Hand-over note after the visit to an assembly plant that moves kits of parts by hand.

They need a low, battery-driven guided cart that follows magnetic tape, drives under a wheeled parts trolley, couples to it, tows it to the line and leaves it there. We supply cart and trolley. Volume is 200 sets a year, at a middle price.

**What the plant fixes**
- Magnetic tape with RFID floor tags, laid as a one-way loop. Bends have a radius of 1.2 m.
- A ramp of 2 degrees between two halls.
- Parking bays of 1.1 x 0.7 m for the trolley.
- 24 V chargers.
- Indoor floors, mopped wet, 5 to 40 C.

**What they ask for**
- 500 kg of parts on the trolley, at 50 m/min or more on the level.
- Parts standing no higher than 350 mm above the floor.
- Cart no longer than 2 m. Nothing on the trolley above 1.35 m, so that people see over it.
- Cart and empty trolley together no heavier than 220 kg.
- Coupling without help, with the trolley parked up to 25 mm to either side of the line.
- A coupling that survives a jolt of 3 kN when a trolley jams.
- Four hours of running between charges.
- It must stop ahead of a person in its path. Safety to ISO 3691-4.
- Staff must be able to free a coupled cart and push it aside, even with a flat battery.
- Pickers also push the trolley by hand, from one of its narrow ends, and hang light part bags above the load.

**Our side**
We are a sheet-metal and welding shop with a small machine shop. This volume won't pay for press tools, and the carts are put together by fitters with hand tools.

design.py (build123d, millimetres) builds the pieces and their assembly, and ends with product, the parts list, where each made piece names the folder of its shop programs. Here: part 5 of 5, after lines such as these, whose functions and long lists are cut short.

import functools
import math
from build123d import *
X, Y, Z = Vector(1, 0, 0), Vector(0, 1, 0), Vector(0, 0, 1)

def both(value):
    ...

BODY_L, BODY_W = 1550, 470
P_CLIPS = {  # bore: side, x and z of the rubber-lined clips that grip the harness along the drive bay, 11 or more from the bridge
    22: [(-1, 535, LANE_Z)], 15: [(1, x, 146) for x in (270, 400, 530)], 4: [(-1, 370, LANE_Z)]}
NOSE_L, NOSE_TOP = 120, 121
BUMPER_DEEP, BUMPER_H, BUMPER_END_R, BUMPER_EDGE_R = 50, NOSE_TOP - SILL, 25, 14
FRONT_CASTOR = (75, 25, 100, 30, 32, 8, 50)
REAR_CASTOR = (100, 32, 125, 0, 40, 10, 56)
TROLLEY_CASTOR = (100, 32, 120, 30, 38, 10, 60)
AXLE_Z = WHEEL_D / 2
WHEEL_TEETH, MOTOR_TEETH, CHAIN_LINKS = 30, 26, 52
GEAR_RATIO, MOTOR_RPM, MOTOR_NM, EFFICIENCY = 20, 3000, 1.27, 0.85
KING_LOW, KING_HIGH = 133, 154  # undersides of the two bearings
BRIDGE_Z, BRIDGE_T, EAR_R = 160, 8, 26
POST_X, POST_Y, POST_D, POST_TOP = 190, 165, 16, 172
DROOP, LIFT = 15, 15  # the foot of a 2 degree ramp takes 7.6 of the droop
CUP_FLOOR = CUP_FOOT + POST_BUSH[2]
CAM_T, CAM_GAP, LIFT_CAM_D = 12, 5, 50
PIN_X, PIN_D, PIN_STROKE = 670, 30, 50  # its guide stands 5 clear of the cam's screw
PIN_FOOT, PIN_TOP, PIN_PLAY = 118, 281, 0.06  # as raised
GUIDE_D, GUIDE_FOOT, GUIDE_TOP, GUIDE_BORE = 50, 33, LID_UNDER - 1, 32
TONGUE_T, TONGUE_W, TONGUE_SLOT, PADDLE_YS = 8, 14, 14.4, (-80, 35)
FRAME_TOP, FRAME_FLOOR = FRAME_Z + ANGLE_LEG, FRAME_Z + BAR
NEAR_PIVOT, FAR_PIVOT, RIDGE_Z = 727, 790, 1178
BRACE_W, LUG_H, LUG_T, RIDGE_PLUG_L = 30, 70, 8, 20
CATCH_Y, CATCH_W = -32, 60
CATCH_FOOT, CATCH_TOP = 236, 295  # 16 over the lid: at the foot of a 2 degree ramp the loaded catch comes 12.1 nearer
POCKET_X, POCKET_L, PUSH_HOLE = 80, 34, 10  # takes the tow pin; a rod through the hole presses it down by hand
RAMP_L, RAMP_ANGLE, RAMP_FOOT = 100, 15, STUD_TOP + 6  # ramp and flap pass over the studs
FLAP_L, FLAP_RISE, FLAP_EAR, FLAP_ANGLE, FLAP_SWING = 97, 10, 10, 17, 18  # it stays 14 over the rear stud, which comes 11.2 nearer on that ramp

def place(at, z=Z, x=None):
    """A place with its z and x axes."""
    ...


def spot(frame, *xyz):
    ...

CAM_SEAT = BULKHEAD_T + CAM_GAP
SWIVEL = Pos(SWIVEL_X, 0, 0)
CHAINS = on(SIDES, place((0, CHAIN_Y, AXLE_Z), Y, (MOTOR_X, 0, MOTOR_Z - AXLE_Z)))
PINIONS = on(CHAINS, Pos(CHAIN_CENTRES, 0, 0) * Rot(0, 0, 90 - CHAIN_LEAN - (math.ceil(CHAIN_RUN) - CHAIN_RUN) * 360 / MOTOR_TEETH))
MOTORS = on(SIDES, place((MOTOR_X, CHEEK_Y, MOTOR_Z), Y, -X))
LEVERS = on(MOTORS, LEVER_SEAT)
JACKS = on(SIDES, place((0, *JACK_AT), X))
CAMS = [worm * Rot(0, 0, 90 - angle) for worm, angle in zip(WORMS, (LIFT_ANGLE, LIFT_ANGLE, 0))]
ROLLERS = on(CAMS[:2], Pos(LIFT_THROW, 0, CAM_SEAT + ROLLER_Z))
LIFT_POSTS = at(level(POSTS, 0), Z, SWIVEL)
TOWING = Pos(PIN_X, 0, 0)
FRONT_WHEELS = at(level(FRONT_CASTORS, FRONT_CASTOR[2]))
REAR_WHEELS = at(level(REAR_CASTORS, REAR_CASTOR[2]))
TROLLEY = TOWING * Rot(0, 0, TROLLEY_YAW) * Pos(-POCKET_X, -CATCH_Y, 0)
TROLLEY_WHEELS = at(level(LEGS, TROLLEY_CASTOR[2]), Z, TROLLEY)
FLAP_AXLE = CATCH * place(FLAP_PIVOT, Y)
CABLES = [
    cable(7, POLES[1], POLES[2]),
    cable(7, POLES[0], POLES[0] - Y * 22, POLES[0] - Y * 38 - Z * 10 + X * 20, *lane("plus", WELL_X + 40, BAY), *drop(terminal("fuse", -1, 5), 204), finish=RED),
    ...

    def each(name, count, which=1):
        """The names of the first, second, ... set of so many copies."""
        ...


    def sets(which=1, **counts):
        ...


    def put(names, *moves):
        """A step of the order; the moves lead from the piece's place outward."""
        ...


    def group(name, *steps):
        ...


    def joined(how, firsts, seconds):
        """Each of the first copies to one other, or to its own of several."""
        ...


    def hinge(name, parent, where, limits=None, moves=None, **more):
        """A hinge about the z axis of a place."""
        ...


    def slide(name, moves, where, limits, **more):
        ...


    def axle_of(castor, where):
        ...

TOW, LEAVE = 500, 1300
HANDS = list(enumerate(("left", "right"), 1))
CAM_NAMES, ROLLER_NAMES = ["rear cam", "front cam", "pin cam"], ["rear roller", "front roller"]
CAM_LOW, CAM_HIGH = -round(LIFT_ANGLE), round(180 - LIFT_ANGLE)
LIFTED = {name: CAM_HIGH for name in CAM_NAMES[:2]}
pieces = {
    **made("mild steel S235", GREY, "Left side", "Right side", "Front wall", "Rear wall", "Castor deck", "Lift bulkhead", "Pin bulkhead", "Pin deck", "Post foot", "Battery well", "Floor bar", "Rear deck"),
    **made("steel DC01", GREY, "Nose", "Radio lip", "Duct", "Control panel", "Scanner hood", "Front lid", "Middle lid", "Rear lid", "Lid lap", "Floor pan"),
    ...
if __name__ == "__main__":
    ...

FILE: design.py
    bodies = {
        "chassis": ["Left side-1"],
        "bridge": sets(Bridge=1, Spring_cup=4, Post_bush=4, Wear_pad=2, Pad_screw=4, Swivel_housing=1, Housing_screw=6, Kingpin_bearing_cup=2, Kingpin_seal=1, Swivel_buffer=1, Buffer_screw=1, Centre_switch=1,
                       Centre_switch_screw=2) + sets(2, Cable_clamp=1, Cable_clamp_screw=2),
        "kingpin": sets(Kingpin=1, Kingpin_bearing_cone=2, Arm_shim=1, Swivel_arm=1, Arm_screw=5, Arm_dowel=1, Cable_clamp=1, Cable_clamp_screw=2, Rocker_stop=1, Rocker_pin=1, Rocker_set_screw=1, Rocker_circlip=2),
        "carrier": sets(Cross_plate=2, Rocker_bush=2, Jack_screw=2, Jack_lock_nut=2, Cheek=2, Cheek_screw=8, Axle=2, Axle_cap=4, Axle_screw=4, Hub_bearing_inner_ring=4, Bearing_spacer=2, Gearbox=2, Drive_motor=2,
                        Drive_brake=2, Drive_encoder=2, Gearbox_washer=8, Gearbox_screw=8, Chain=2, Chain_guard=2, Guard_screw=4, Sensor_bracket=1, Bracket_screw=4, Tape_sensor=1, Tape_sensor_screw=2),
        **{f"{hand} wheel": sets(k, Wheel_hub=1, Tyre=1, Hub_bearing_outer_ring=2, Wheel_sprocket=1, Sprocket_screw=4) for k, hand in HANDS},
        **{f"{hand} output": sets(k, Gearbox_output=1, Motor_sprocket=1, Sprocket_set_screw=1) for k, hand in HANDS},
        **{f"{hand} rotor": sets(k, Drive_rotor=1) for k, hand in HANDS},
        **{f"{hand} brake lever": sets(k, Brake_lever=1) for k, hand in HANDS},
        **{name: sets(k, Lift_cam=1, Worm_motor_shaft=1, Cam_washer=1, Cam_screw=1, Roller_inner_ring=1, Roller_washer=1, Roller_screw=1) for k, name in enumerate(CAM_NAMES[:2], 1)},
        **{name: sets(k, Roller_outer_ring=1) for k, name in enumerate(ROLLER_NAMES, 1)},
        "pin cam": ["Pin cam-1", *sets(3, Worm_motor_shaft=1, Cam_washer=1, Cam_screw=1)],
        "pin": sets(Tow_pin=1, Pin_tongue=1, Tongue_screw=1),
        **{f"{hand} castor": sets(k, Front_castor_fork=1) for k, hand in HANDS},
        **{f"{hand} front wheel": sets(k, Front_castor_wheel=1) for k, hand in HANDS},
        **{f"{hand} rear wheel": sets(k, Rear_castor_wheel=1) for k, hand in HANDS},
        "trolley": sets(Side_angle=2, Cross_angle=2, Trolley_leg=4, Leg_foot=4, Handle_post=2, Back_post=2, Handle_rail=1, Back_rail=1, Hoop_bar=2, Fender=1, Fender_stay=4, Knee=4, Lug=4, Catch=1, Catch_ramp=1, Strake=1,
                        Cross_tube=2, Catch_funnel=1, Flap_sleeve=1, Flap_screw=1, Flap_nut=1, Flap_rest=2, Flap_rest_washer=2, Brace_nut=4, Ridge_tie=2,
                        Tag_bridge=1, Trolley_tag=1, Tag_screw=2, Card_plate=1, Marker=1, Long_brace=2, Short_brace=2, Brace_screw=4, Tube_plug=2, Ridge=1, Ridge_plug=2, Ridge_screw=2, Trolley_castor_stem=4),
        "flap": ["Catch flap-1"],
        **{f"trolley castor {k}": sets(k, Trolley_castor_fork=1) for k in range(1, 5)},
        **{f"trolley wheel {k}": sets(k, Trolley_castor_wheel=1) for k in range(1, 5)},
    }

    across = sets(Front_wall=1, Rear_wall=1, Castor_deck=1, Lift_bulkhead=2, Pin_bulkhead=1, Pin_deck=1, Battery_well=1, Floor_pan=1, Floor_bar=2, Rear_deck=1)
    posts, pilots = sets(Handle_post=2, Back_post=2), sets(Yellow_pilot_lamp=1, Green_pilot_lamp=1)
    clip_sides = [side for clips in P_CLIPS.values() for side, _, _ in clips]
    on_sides = lambda names: {side: [name for name, its in zip(names, clip_sides) if its == side] for side in (-1, 1)}
    clip_studs, clips, clip_nuts = map(on_sides, (each("Weld stud", 5), sets(Large_cable_clip=1, Cable_clip=3, Small_cable_clip=1), each("Clip nut", 5)))
    joins = [  # the chassis is MIG welded, the covers and the trolley are TIG welded
        *joined("weld", across, "Left side-1"), *joined("weld", across, "Right side-1"), *joined("weld", each("Post foot", 4), ["Left side-1", "Right side-1"]),
        *joined("weld", ["Lift bulkhead-1", "Pin bulkhead-1"], "Pin deck-1"), *joined("weld", ["Front wall-1", "Lift bulkhead-2"], "Castor deck-1"),
        *joined("weld", ["Front wall-1", "Radio lip-1"], "Nose-1"), *joined("weld", "Duct-1", "Left side-1"), *joined("weld", "Scanner hood-1", "Control panel-1"),
        *joined("weld", sets(Battery_well=1, Floor_bar=2, Rear_deck=1), "Floor pan-1"), *joined("weld", each("Lid lap", 2), "Middle lid-1"),
        *joined("weld", each("Spring cup", 4), "Bridge-1"), *joined("weld", clip_studs[-1], "Left side-1"), *joined("weld", clip_studs[1], "Right side-1"),
        *joined("snap", each("Bulkhead grommet", 6), ["Lift bulkhead-2", "Lift bulkhead-1", "Pin bulkhead-1"]), *joined("snap", each("Wall grommet", 4), "Battery well-1"),
        *joined("snap", ["Bulkhead grommet-7", "Bulkhead grommet-8"], ["Castor deck-1", "Front wall-1"]), *joined("snap", sets(Stop_contacts=1, Side_stop_contacts=1), each("Stop button body", 2)),
        *joined("snap", each("Side plug", 2), ["Left side-1", "Right side-1"]), *joined("snap", "Reader grommet-1", "Rear deck-1"), *joined("snap", pilots, "Control panel-1"),
        *joined("snap", sets(Large_lid_plug=1, Small_lid_plug=2, Display=1, Speaker=1), ["Front lid-1", "Front lid-1", "Rear lid-1", "Control panel-1", "Nose-1"]),
        *joined("snap", sets(Terminal_block=1, Fuse_holder=1, Branch_fuses=1, Contactor=1, Safety_relay=1, Converter=1), "Top-hat rail-1"),
        *joined("snap", each("Rocker circlip", 2), "Rocker pin-1"),
        *joined("press", each("Post bush", 4), each("Spring cup", 4)), *joined("press", sets(Pin_bush=2, Pin_wiper=1), "Pin guide-1"),
        *joined("press", each("Rocker bush", 2), each("Cross plate", 2)), *joined("press", ["Rocker stop-1", "Arm dowel-1"], "Kingpin-1"),
        *joined("press", sets(Kingpin_bearing_cup=2, Kingpin_seal=1), "Swivel housing-1"), *joined("press", each("Hub bearing outer ring", 4), each("Wheel hub", 2)),
        *joined("press", each("Tube plug", 2), each("Handle post", 2)), *joined("press", each("Pole boot", 4), each("Battery", 2)), *joined("tie", each("Ridge tie", 2), "Ridge-1"),
        *joined("overmould", each("Tyre", 2), each("Wheel hub", 2)), *joined("glue", each("Battery cushion", 2), "Battery clamp-1"),
        *joined("glue", each("Bumper", 2), each("Bumper carrier", 2)), *joined("glue", each("Switch strip", 2), each("Bumper carrier", 2)), *joined("glue", ["Hoop bar-1", "Side angle-1"], "Marker-1"),
        *[join for side in each("Side angle", 2) for join in joined("weld", each("Cross angle", 2), side)],
        *joined("weld", each("Trolley leg", 4), each("Cross angle", 2)), *joined("weld", each("Leg foot", 4), each("Trolley leg", 4)),
        *joined("weld", posts, each("Side angle", 2)), *joined("weld", posts, ["Handle rail-1", "Back rail-1"]), *joined("weld", each("Lug", 4), posts),
        *joined("weld", each("Knee", 4), posts), *joined("weld", each("Knee", 4), each("Cross tube", 2) * 2), *joined("weld", each("Cross tube", 2), each("Cross angle", 2)),
        *[join for bar in each("Hoop bar", 2) for join in joined("weld", posts[:2], bar)],
        *joined("weld", each("Fender stay", 4), "Cross angle-1"), *joined("weld", each("Fender stay", 4), "Fender-1"),
        *joined("weld", sets(Cross_tube=2, Catch_ramp=1, Catch_funnel=1, Tag_bridge=1), "Catch-1"), *joined("weld", "Catch funnel-1", "Cross angle-2"),
        *joined("weld", sets(Cross_tube=2, Tag_bridge=1), "Strake-1"),
        *joined("weld", "Card plate-1", "Back post-1"), *joined("weld", each("Ridge plug", 2), "Ridge-1"),
    ]

    joints = [
        slide("lift", "bridge", SWIVEL * Pos(0, 0, BRIDGE_Z), [-DROOP, LIFT]),
        hinge("swivel", "bridge", SWIVEL * Pos(0, 0, KING_HIGH), [-90, 90], "kingpin"),
        hinge("rocker", "kingpin", SWIVEL * place((0, 0, AXLE_Z), X), [-3, 3], "carrier", after=LIFTED),
        *[hinge(f"{hand} {name}", "carrier", place(frames[k - 1].position, -Y)) for k, hand in HANDS for name, frames in (("wheel", CHAINS), ("output", PINIONS), ("rotor", MOTORS))],
        *[hinge(f"{hand} brake lever", "carrier", LEVERS[k - 1], [-90, 0], holds_by=[f"Brake lever-{k}", f"Drive brake-{k}"]) for k, hand in HANDS],
        # The lift cams stand where their rollers meet the pads; in running they rest at their low point and leave the springs free.
        # The controller counts both motors' pulses from their home switches, holds the cams within 2 degrees (0.5 mm) of each other, and stops both if one lags.
        *[hinge(name, "chassis", cam * Pos(0, 0, CAM_SEAT) * Rot(180, 0, 0), [CAM_LOW, CAM_HIGH], after=other)
          for name, cam, other in zip(CAM_NAMES, CAMS, ({"front cam": CAM_HIGH}, {"rear cam": CAM_LOW}))],
        *[hinge(name, cam, where) for name, cam, where in zip(ROLLER_NAMES, CAM_NAMES, ROLLERS)],
        hinge("pin cam", "chassis", CAMS[2] * Pos(0, 0, CAM_SEAT), [0, 180]),
        slide("pin", "pin", TOWING * Pos(0, 0, PIN_FOOT), [-PIN_STROKE, 0]),
        *[hinge(f"{hand} castor", "chassis", FRONT_WHEELS[k - 1]) for k, hand in HANDS],
        *[hinge(f"{hand} front wheel", f"{hand} castor", axle_of(FRONT_CASTOR, FRONT_WHEELS[k - 1])) for k, hand in HANDS],
        *[hinge(f"{hand} rear wheel", "chassis", axle_of(REAR_CASTOR, REAR_WHEELS[k - 1])) for k, hand in HANDS],
        # The trolley is a vehicle of its own; the slide is its catch running off the guide studs
        slide("release", "trolley", TROLLEY * place((POCKET_X, CATCH_Y, CATCH_FOOT), X), [0, LEAVE], after={"pin cam": 180}, comes_out=True),
        hinge("flap", "trolley", FLAP_AXLE, [0, FLAP_SWING]),
        *[hinge(f"trolley castor {k}", "trolley", where) for k, where in enumerate(TROLLEY_WHEELS, 1)],
        *[hinge(f"trolley wheel {k}", f"trolley castor {k}", axle_of(TROLLEY_CASTOR, where)) for k, where in enumerate(TROLLEY_WHEELS, 1)],
    ]

    def worm_steps(k, cam, out, way_in):
        return [put(sets(k, Worm_motor=1, Worm_motor_shaft=1), out * -(CAM_SEAT + CAM_T + 1), way_in), put(each("Worm motor screw", 4, k), out * 17),
                put(cam, out * 13, way_in), put(f"Cam washer-{k}", out * 5), put(f"Cam screw-{k}", out * 12)]

    def roller_steps(k, out, way_in):
        return [put(sets(k, Roller_inner_ring=1, Roller_outer_ring=1), out * 10, way_in), put(f"Roller washer-{k}", out * 5), put(f"Roller screw-{k}", out * 12)]

    def cheek_steps(k, out):
        """One cheek with its axle, gearmotor and jack screw."""
        way = JACKS[k - 1].z_axis.direction
        return [
            group(f"jack {k}", put(f"Jack screw-{k}"), put(f"Jack lock nut-{k}", way * -30)), put(f"@jack {k}", way * 25),
            group(f"cheek {k}", put(f"Cheek-{k}"), put(f"Axle-{k}", out * 20), put(f"Axle cap-{2 * k - 1}", out * -10), put(f"Axle screw-{2 * k - 1}", out * -20)),
            put(f"@cheek {k}", out * 40), put(each("Cheek screw", 4, k), out * 25),
            put(sets(k, Gearbox=1, Gearbox_output=1, Drive_motor=1, Drive_rotor=1, Drive_brake=1, Brake_lever=1, Drive_encoder=1), out * -60, Z * 150),
            put(each("Gearbox washer", 4, k), out * 5), put(each("Gearbox screw", 4, k), out * 20)]

    def wheel_steps(k, out):
        """One wheel with its chain."""
        return [
            put(f"Motor sprocket-{k}", out * 30), put(f"Sprocket set screw-{k}", (PINIONS[k - 1].y_axis.direction) * 15),
            group(f"wheel {k}", put(f"Wheel hub-{k}"), put(f"Tyre-{k}", out * 50), put(sets(2 * k - 1, Hub_bearing_inner_ring=1, Hub_bearing_outer_ring=1), out * -20), put(f"Bearing spacer-{k}", out * 50),
                  put(sets(2 * k, Hub_bearing_inner_ring=1, Hub_bearing_outer_ring=1), out * 30), put(f"Wheel sprocket-{k}", out * -10), put(each("Sprocket screw", 4, k), out * -20)),
            put(f"@wheel {k}", out * 60), put(f"Axle cap-{2 * k}", out * 20), put(f"Axle screw-{2 * k}", out * 30),
            put(f"Chain-{k}") | {"in_place": "wound"}, put(f"Chain guard-{k}", Z * 50), put(each("Guard screw", 2, k), Z * 12)]

    along, aside = TROLLEY.x_axis.direction, TROLLEY.y_axis.direction
    order = [
        put("Right side-1"), put(clip_studs[1], Y * -30), put(each("Post foot", 2, 2), Y * -40), put("Battery well-1", Y * -60), put("Lift bulkhead-1", Y * -60), put("Pin bulkhead-1", Y * -60), put("Pin deck-1", Z * 30),
        put("Lift bulkhead-2", Y * -60), put("Castor deck-1", X * -160), put("Floor pan-1", Y * -60), put(sets(Floor_bar=2, Rear_deck=1), Y * -60),
        group("left side", put("Left side-1"), put(clip_studs[-1], Y * 30), put(each("Post foot", 2), Y * 40), put("Duct-1", Y * -30)), put("@left side", Y * -120),
        put("Front wall-1", X * -30), put("Rear wall-1", X * 30), put("Nose-1", X * -30), put("Radio lip-1", Z * 30),
        put(sets(Bulkhead_grommet=6, Wall_grommet=4) + ["Bulkhead grommet-8"], X * -14), put("Bulkhead grommet-7", Z * -14), put("Side plug-1", Y * -12), put("Side plug-2", Y * 12),
        *[step for k, out in ((1, -Y), (2, Y)) for step in (put(each("Cable saddle", 7, k)[:6], out * -30, Z * 110), put(f"Cable saddle-{7 * k}", out * -26, Z * -90), put(each("Saddle screw", 7, k), out * 12))],
        *[put(names[side], Y * -side * 40, Z * 110) for side in (-1, 1) for names in (clips, clip_nuts)],
        *[put(sets(k, Front_castor_plate=1, Front_castor_fork=1, Front_castor_wheel=1), Z * -80) for k in (1, 2)],
        *[put(sets(k, Rear_castor_bracket=1, Rear_castor_wheel=1), Z * -100) for k in (1, 2)],
        put(each("Rear castor screw", 8), Z * 22), *[put(sets(Front_castor_screw=8, Castor_nut=8)[k::2], Z * -14, Y * way, Z * -100) for k, way in enumerate(both(10))],
        put("Reader grommet-1", Z * 14), put(each("Reader spacer", 2), Z * -60), put("RFID reader-1", Z * -50), put(each("Reader screw", 2), Z * 65),
        put("Junction box-1", Z * 100), put(each("Junction box screw", 2), X * 18), put("Charging plug-1", X * -14, Z * 70), put(each("Charging plug screw", 2), X * 12),
        *worm_steps(1, "Lift cam-1", -X, Z * -160), *worm_steps(3, "Pin cam-1", -X, Z * -160), *worm_steps(2, "Lift cam-2", X, Z * 130), put(each("Pin switch", 2), X * 12),
        *roller_steps(1, -X, Z * -160), *roller_steps(2, X, Z * 130), put("Hitch switch-1", Z * -220),
        group("pin guide", put("Pin guide-1"), put("Pin bush-1", Z * 100), put("Pin bush-2", Z * 40), put("Pin wiper-1", Z * 10)), put("@pin guide", Z * 200), put(each("Guide screw", 4), Z * 20),
        group("tow pin", put("Tow pin-1"), put("Pin tongue-1", Z * -10), put("Tongue screw-1", Z * -25)), put("@tow pin", Z * -250),
        put("Pin spring-1", Z * -90), put("Guide cap-1", Z * -20), put(each("Guide cap screw", 3), Z * -15),
        put(each("Guide post", 4), Z * 160), put(each("Post screw", 4), Z * -25),
        group("drive unit",
              put("Bridge-1"), put(each("Spring cup", 4), Z * 120), put(each("Post bush", 4), Z * -30), put(each("Wear pad", 2), Z * -10), put(each("Pad screw", 4), Z * -15),
              put("Swivel housing-1", Z * -30), put(each("Housing screw", 6), Z * -20), put("Swivel buffer-1", Z * 12), put("Buffer screw-1", Z * 22),
              put("Centre switch-1", Z * 10), put(each("Centre switch screw", 2), Z * 30),
              put(sets(1, Kingpin_bearing_cup=1, Kingpin_bearing_cone=1), Z * -40), put(sets(2, Kingpin_bearing_cup=1, Kingpin_bearing_cone=1), Z * 30), put("Kingpin seal-1", Z * -12),
              group("carrier", put("Kingpin-1"), put("Rocker stop-1", X * 80), put("Arm dowel-1", Z * 15),
                    *[step for k, out in ((1, -X), (2, X)) for step in (group(f"cross plate {k}", put(f"Cross plate-{k}"), put(f"Rocker bush-{k}", out * -20)), put(f"@cross plate {k}", out * 30))],
                    put("Rocker pin-1", X * 100), put("Rocker circlip-1", X * -8), put("Rocker circlip-2", X * 8), put("Rocker set screw-1", Y * 25),
                    *cheek_steps(1, -Y), *cheek_steps(2, Y), *wheel_steps(1, -Y), *wheel_steps(2, Y),
                    group("tape sensor", put("Sensor bracket-1"), put("Tape sensor-1", Z * -10), put(each("Tape sensor screw", 2), Z * 14)), put("@tape sensor", Z * -30), put(each("Bracket screw", 4), Z * -14)),
              put("@carrier", Z * -130), put("Arm shim-1", Z * 20), put("Swivel arm-1", Z * 20), put(each("Arm screw", 5), Z * 20),
              put(each("Cable clamp", 2), Z * 25), put(each("Cable clamp screw", 4), Z * 30)),
        put("@drive unit", Z * 230), put(each("Suspension spring", 4), Z * 120), put(each("Post cap", 4), Z * 60), put(each("Post cap screw", 4), Z * 60),
        put(each("Stud bar", 2), Z * 30), put(each("Stud bar screw", 8), Z * 15), put(each("Guide stud", 2), Z * 10), put(each("Stud sleeve", 2), Z * 45),
        put(each("Stud washer", 2), Z * 20), put(each("Stud screw", 2), Z * 50),
        group("electrics", put("Electrics plate-1"), put(sets(Motor_driver=2, Board_standoff=6) + ["Top-hat rail-1"], Z * 20), put(sets(Driver_screw=4, Rail_screw=2), Z * 12),
              *[put(name, Z * 10) for name in sets(Terminal_block=1, Fuse_holder=1, Branch_fuses=1, Contactor=1, Safety_relay=1, Converter=1)], put("Control board-1", Z * 10), put(each("Board screw", 6), Z * 10)),
        put("@electrics", Z * 170), put(each("Plate screw", 4), Z * 12), put("Isolator-1", X * -32, Z * 80), put("Panel nut-10", X * 30),
        put("Speaker-1", Z * 25), put(sets(Scanner_case=1, Scanner_window=1, Scanner_ring=1), Z * 90),
        group("panel", put("Control panel-1"), put("Scanner hood-1", X * -20), put(sets(Start_button_body=1, Start_button_cap=1), Z * 25), put(sets(Sounder=1, Release_switch=1, Mode_button=2, Display=1), Z * 25),
              put(each("Panel nut", 8)[3:], Z * -20)),
        put("@panel", Z * 100), put(each("Panel screw", 4), X * -10), put(each("Scanner screw", 4), Y * -12), put(each("Scanner screw", 4, 2), Y * 12), put(pilots, X * -22),
        *[put(sets(k, Lamp_body=1, Lamp_lens=1), X * -25) for k in (1, 2)], put(sets(Stop_button_body=1, Stop_button_head=1), X * -30), put("Panel nut-1", X * 70, Y * 30, Z * 80), put("Panel nut-2", X * 70, Y * -30, Z * 80), put("Panel nut-3", X * 70, Z * 80),
        put("Stop contacts-1", X * 10, Y * -110, X * 40, Z * 80),
        put("Radio-1", Y * -160), put(each("Radio screw", 2), Z * -12),
        *[step for k, out, screw in ((1, -X, "Nose carrier screw"), (2, X, "Carrier screw")) for step in (
            group(f"bumper {k}", put(f"Bumper carrier-{k}"), put(f"Switch strip-{k}", out * 20), put(f"Bumper-{k}", out * 40)), put(f"@bumper {k}", out * 20), put(each(screw, 2), out * -12))],
        put(each("Lid standoff", 12), Z * 10),
        group("middle lid", put("Middle lid-1"), put(each("Lid lap", 2), Z * -10), put(["Optical link-1"], Z * 16), put(each("Link screw", 2), Z * -12),
              put(sets(2, Stop_button_body=1, Stop_button_head=1), Z * 30), put("Panel nut-9", Z * -25), put("Side stop contacts-1", Z * -10), put("Lead plug-1", Y * 12), put("Lead plug-2", Z * -12)),
        put("@middle lid", Z * 110), put("Front lid-1", Z * 40), put(["Large lid plug-1", "Small lid plug-1"], Z * 12), put(each("Lid screw", 8), Z * 12),
        put("Battery-1", X * 60, Z * 200), put("Battery-2", Z * 200), group("clamp", put("Battery clamp-1"), put(each("Battery cushion", 2), Z * -10)), put("@clamp", X * 60, Z * 20),
        put("Clamp screw-1", Z * 15), put(each("Pole boot", 4), Z * 30),
        group("rear lid", put("Rear lid-1"), put(["Lid handle-1", "Small lid plug-2"], Z * 12), put(each("Handle screw", 2), Z * -12)), put("@rear lid", Z * 40), put(each("Lid screw", 4, 3), Z * 12),
        group("trolley",
              put("Cross angle-1"), put("Side angle-1", aside * -40), put("Side angle-2", aside * 40), put("Cross angle-2", along * 40), put(each("Trolley leg", 4), Z * -20), put(each("Leg foot", 4), Z * -20),
              put(each("Cross tube", 2), Z * 40), group("catch", put("Catch-1"), put("Catch ramp-1", Z * -60)), put("@catch", Z * 80), put("Catch funnel-1", Z * -40), put("Strake-1", Z * 40), put("Tag bridge-1", Z * 40),
              put(each("Fender stay", 4), along * -20), put("Fender-1", along * -20), put(posts[:2], aside * -30), put(posts[2:], Z * 40), put(["Handle rail-1", "Back rail-1"], Z * 40),
              put(each("Hoop bar", 2), aside * 30), put(each("Knee", 2), aside * 30, Z * 40), put(each("Knee", 2, 2), aside * -30, Z * 40),
              put(["Lug-1", "Lug-3", "Card plate-1"], along * -20), put(["Lug-2", "Lug-4"], along * 20),
              group("ridge", put("Ridge-1"), put("Ridge plug-1", along * -25), put("Ridge plug-2", along * 25)),
              *[step for k, out in ((1, -along), (2, along)) for step in (
                  *([put("@ridge", Z * 40)] if k == 2 else []), put(f"Short brace-{k}", out * 20), put(f"Long brace-{k}", out * 20),
                  put([f"Brace screw-{k}", f"Brace screw-{k + 2}"], out * 50), put([f"Brace nut-{k}", f"Brace nut-{k + 2}"], out * -20))],
              put("Ridge screw-1", along * -25), put("Ridge screw-2", along * 25), put(each("Ridge tie", 2)) | {"in_place": "tied"},
              group("flap", put("Catch flap-1"), put("Flap sleeve-1", aside * 60)), put("@flap", Z * -70), put("Flap screw-1", aside * 75), put("Flap nut-1", aside * -15),
              *[put(f"{name}-{k}", out * 10) for k, out in ((1, -aside), (2, aside)) for name in ("Flap rest washer", "Flap rest")],
              put("Trolley tag-1", Z * 20), put(each("Tag screw", 2), Z * -12), put("Marker-1", aside * -20), put(each("Tube plug", 2), Z * -15),
              *[put(sets(k, Trolley_castor_stem=1, Trolley_castor_fork=1, Trolley_castor_wheel=1), Z * -30) for k in range(1, 5)]),
        put("@trolley", Z * 300),
    ]

    WHEEL_KINDS = [("wheel", "Tyre"), ("front wheel", "Front castor wheel"), ("rear wheel", "Rear castor wheel")]
    WHEEL_RATIO = GEAR_RATIO * WHEEL_TEETH / MOTOR_TEETH
    WHEEL_NM = round(MOTOR_NM * WHEEL_RATIO * EFFICIENCY)
    product = {
        "name": "Tunnel-type guided cart with parts trolley",
        "yearly": 200,
        "pieces": pieces,
        "bodies": bodies,
        "joins": joins,
        "joints": joints,
        "stops": [{"joint": "lift", "at": -DROOP, "between": ["Spring cup-1", "Guide post-1"]},
                  *[{"joint": "swivel", "at": end, "between": ["Swivel arm-1", "Swivel buffer-1"]} for end in both(90)],
                  *[{"joint": f"{hand} brake lever", "at": end, "between": [f"Brake lever-{k}", f"Drive brake-{k}"]} for k, hand in HANDS for end in (-90, 0)],
                  *[{"joint": "rocker", "at": end, "between": ["Cross plate-1", "Rocker stop-1"]} for end in both(3)],
                  {"joint": "flap", "at": 0, "between": ["Catch flap-1", "Flap rest-1"]}, {"joint": "flap", "at": FLAP_SWING, "between": ["Catch flap-1", "Catch-1"]}],
        "couples": [couple for k, hand in HANDS for couple in (
            {"follows": f"{hand} output", "drive": f"{hand} wheel", "between": [f"Motor sprocket-{k}", f"Wheel sprocket-{k}"], "belt": f"Chain-{k}"},
            {"follows": f"{hand} rotor", "drive": f"{hand} output", "ratio": GEAR_RATIO, "between": [f"Drive rotor-{k}", f"Gearbox output-{k}"], "unit": True})],
        "followers": [*[{"joint": "lift", "between": [f"Wear pad-{k}", f"Roller outer ring-{k}"], "toward": -1} for k in (1, 2)], {"joint": "pin", "between": ["Pin tongue-1", "Pin cam-1"], "toward": 1}],
        "springs": [*[{"copy": f"Suspension spring-{k}", "from": ["bridge", list(post.position + Z * CUP_FLOOR)], "to": ["chassis", list(post.position + Z * POST_TOP)]} for k, post in enumerate(LIFT_POSTS, 1)],
                    {"copy": "Pin spring-1", "from": ["chassis", [PIN_X, 0, GUIDE_FOOT]], "to": ["pin", [PIN_X, 0, PIN_FOOT - TONGUE_T]]}],
        "drives": [*[{"joint": f"{hand} wheel", "by": [f"Drive motor-{k}", f"Drive rotor-{k}"], "rated": WHEEL_NM, "peak": 2 * WHEEL_NM, "speed": round(6 * MOTOR_RPM / WHEEL_RATIO), "brake": True} for k, hand in HANDS],
                   # 12 N m at 10 rpm is 35% of 24 V x 1.5 A; the peak is what the board's limit of 1.9 A gives. These have no brake: their worms lock themselves
                   *[{"joint": name, "by": sets(k, Worm_motor=1, Worm_motor_shaft=1), "rated": 12, "peak": 14, "speed": 60, "brake": True} for k, name in enumerate(CAM_NAMES, 1)]],
        "rolls": {"along": [-1, 0, 0], "wheels": [*[[f"{hand} {name}", f"{piece}-{k}"] for k, hand in HANDS for name, piece in WHEEL_KINDS], *[[f"trolley wheel {k}", f"Trolley castor wheel-{k}"] for k in range(1, 5)]]},
        # The load stands on the trolley's cross tubes and goes down through its own castors; the cart tows it
        "tools": [{"on": "Catch-1", "at": list(spot(TROLLEY, 0, 0, FRAME_TOP)), "payload_kg": 500}],
        "carries": [{"on": each("Cross tube", 2), "newtons": 4900}],
        "cables": CABLES,
        "order": order,
        "show": [{"move": {"roll": TOW}, "seconds": 1}, {"move": {"pin cam": 180}, "seconds": 3},
                 {"move": {"roll": TOW + LEAVE, "release": LEAVE}, "seconds": 1.5}, {"move": {"swivel": 60}, "seconds": 0.5}, {"move": {"swivel": 0}, "seconds": 0.5}, {"move": LIFTED, "seconds": 1.5}],
        "spec": {"grams": 200000,
                 "size": [BODY_L + NOSE_L + 2 * BUMPER_DEEP, None, RIDGE_Z + BRACE_W / 2], "volts": 24, "watts": 900,
                 "loads": [{"on": "Tow pin-1", "newtons": 3000, "way": [1, 0, 0], "at": [PIN_X, 0, (RAMP_FOOT + PIN_TOP) / 2]}]},  # the pin's own rating; the tyres slip at about 580 N
    }
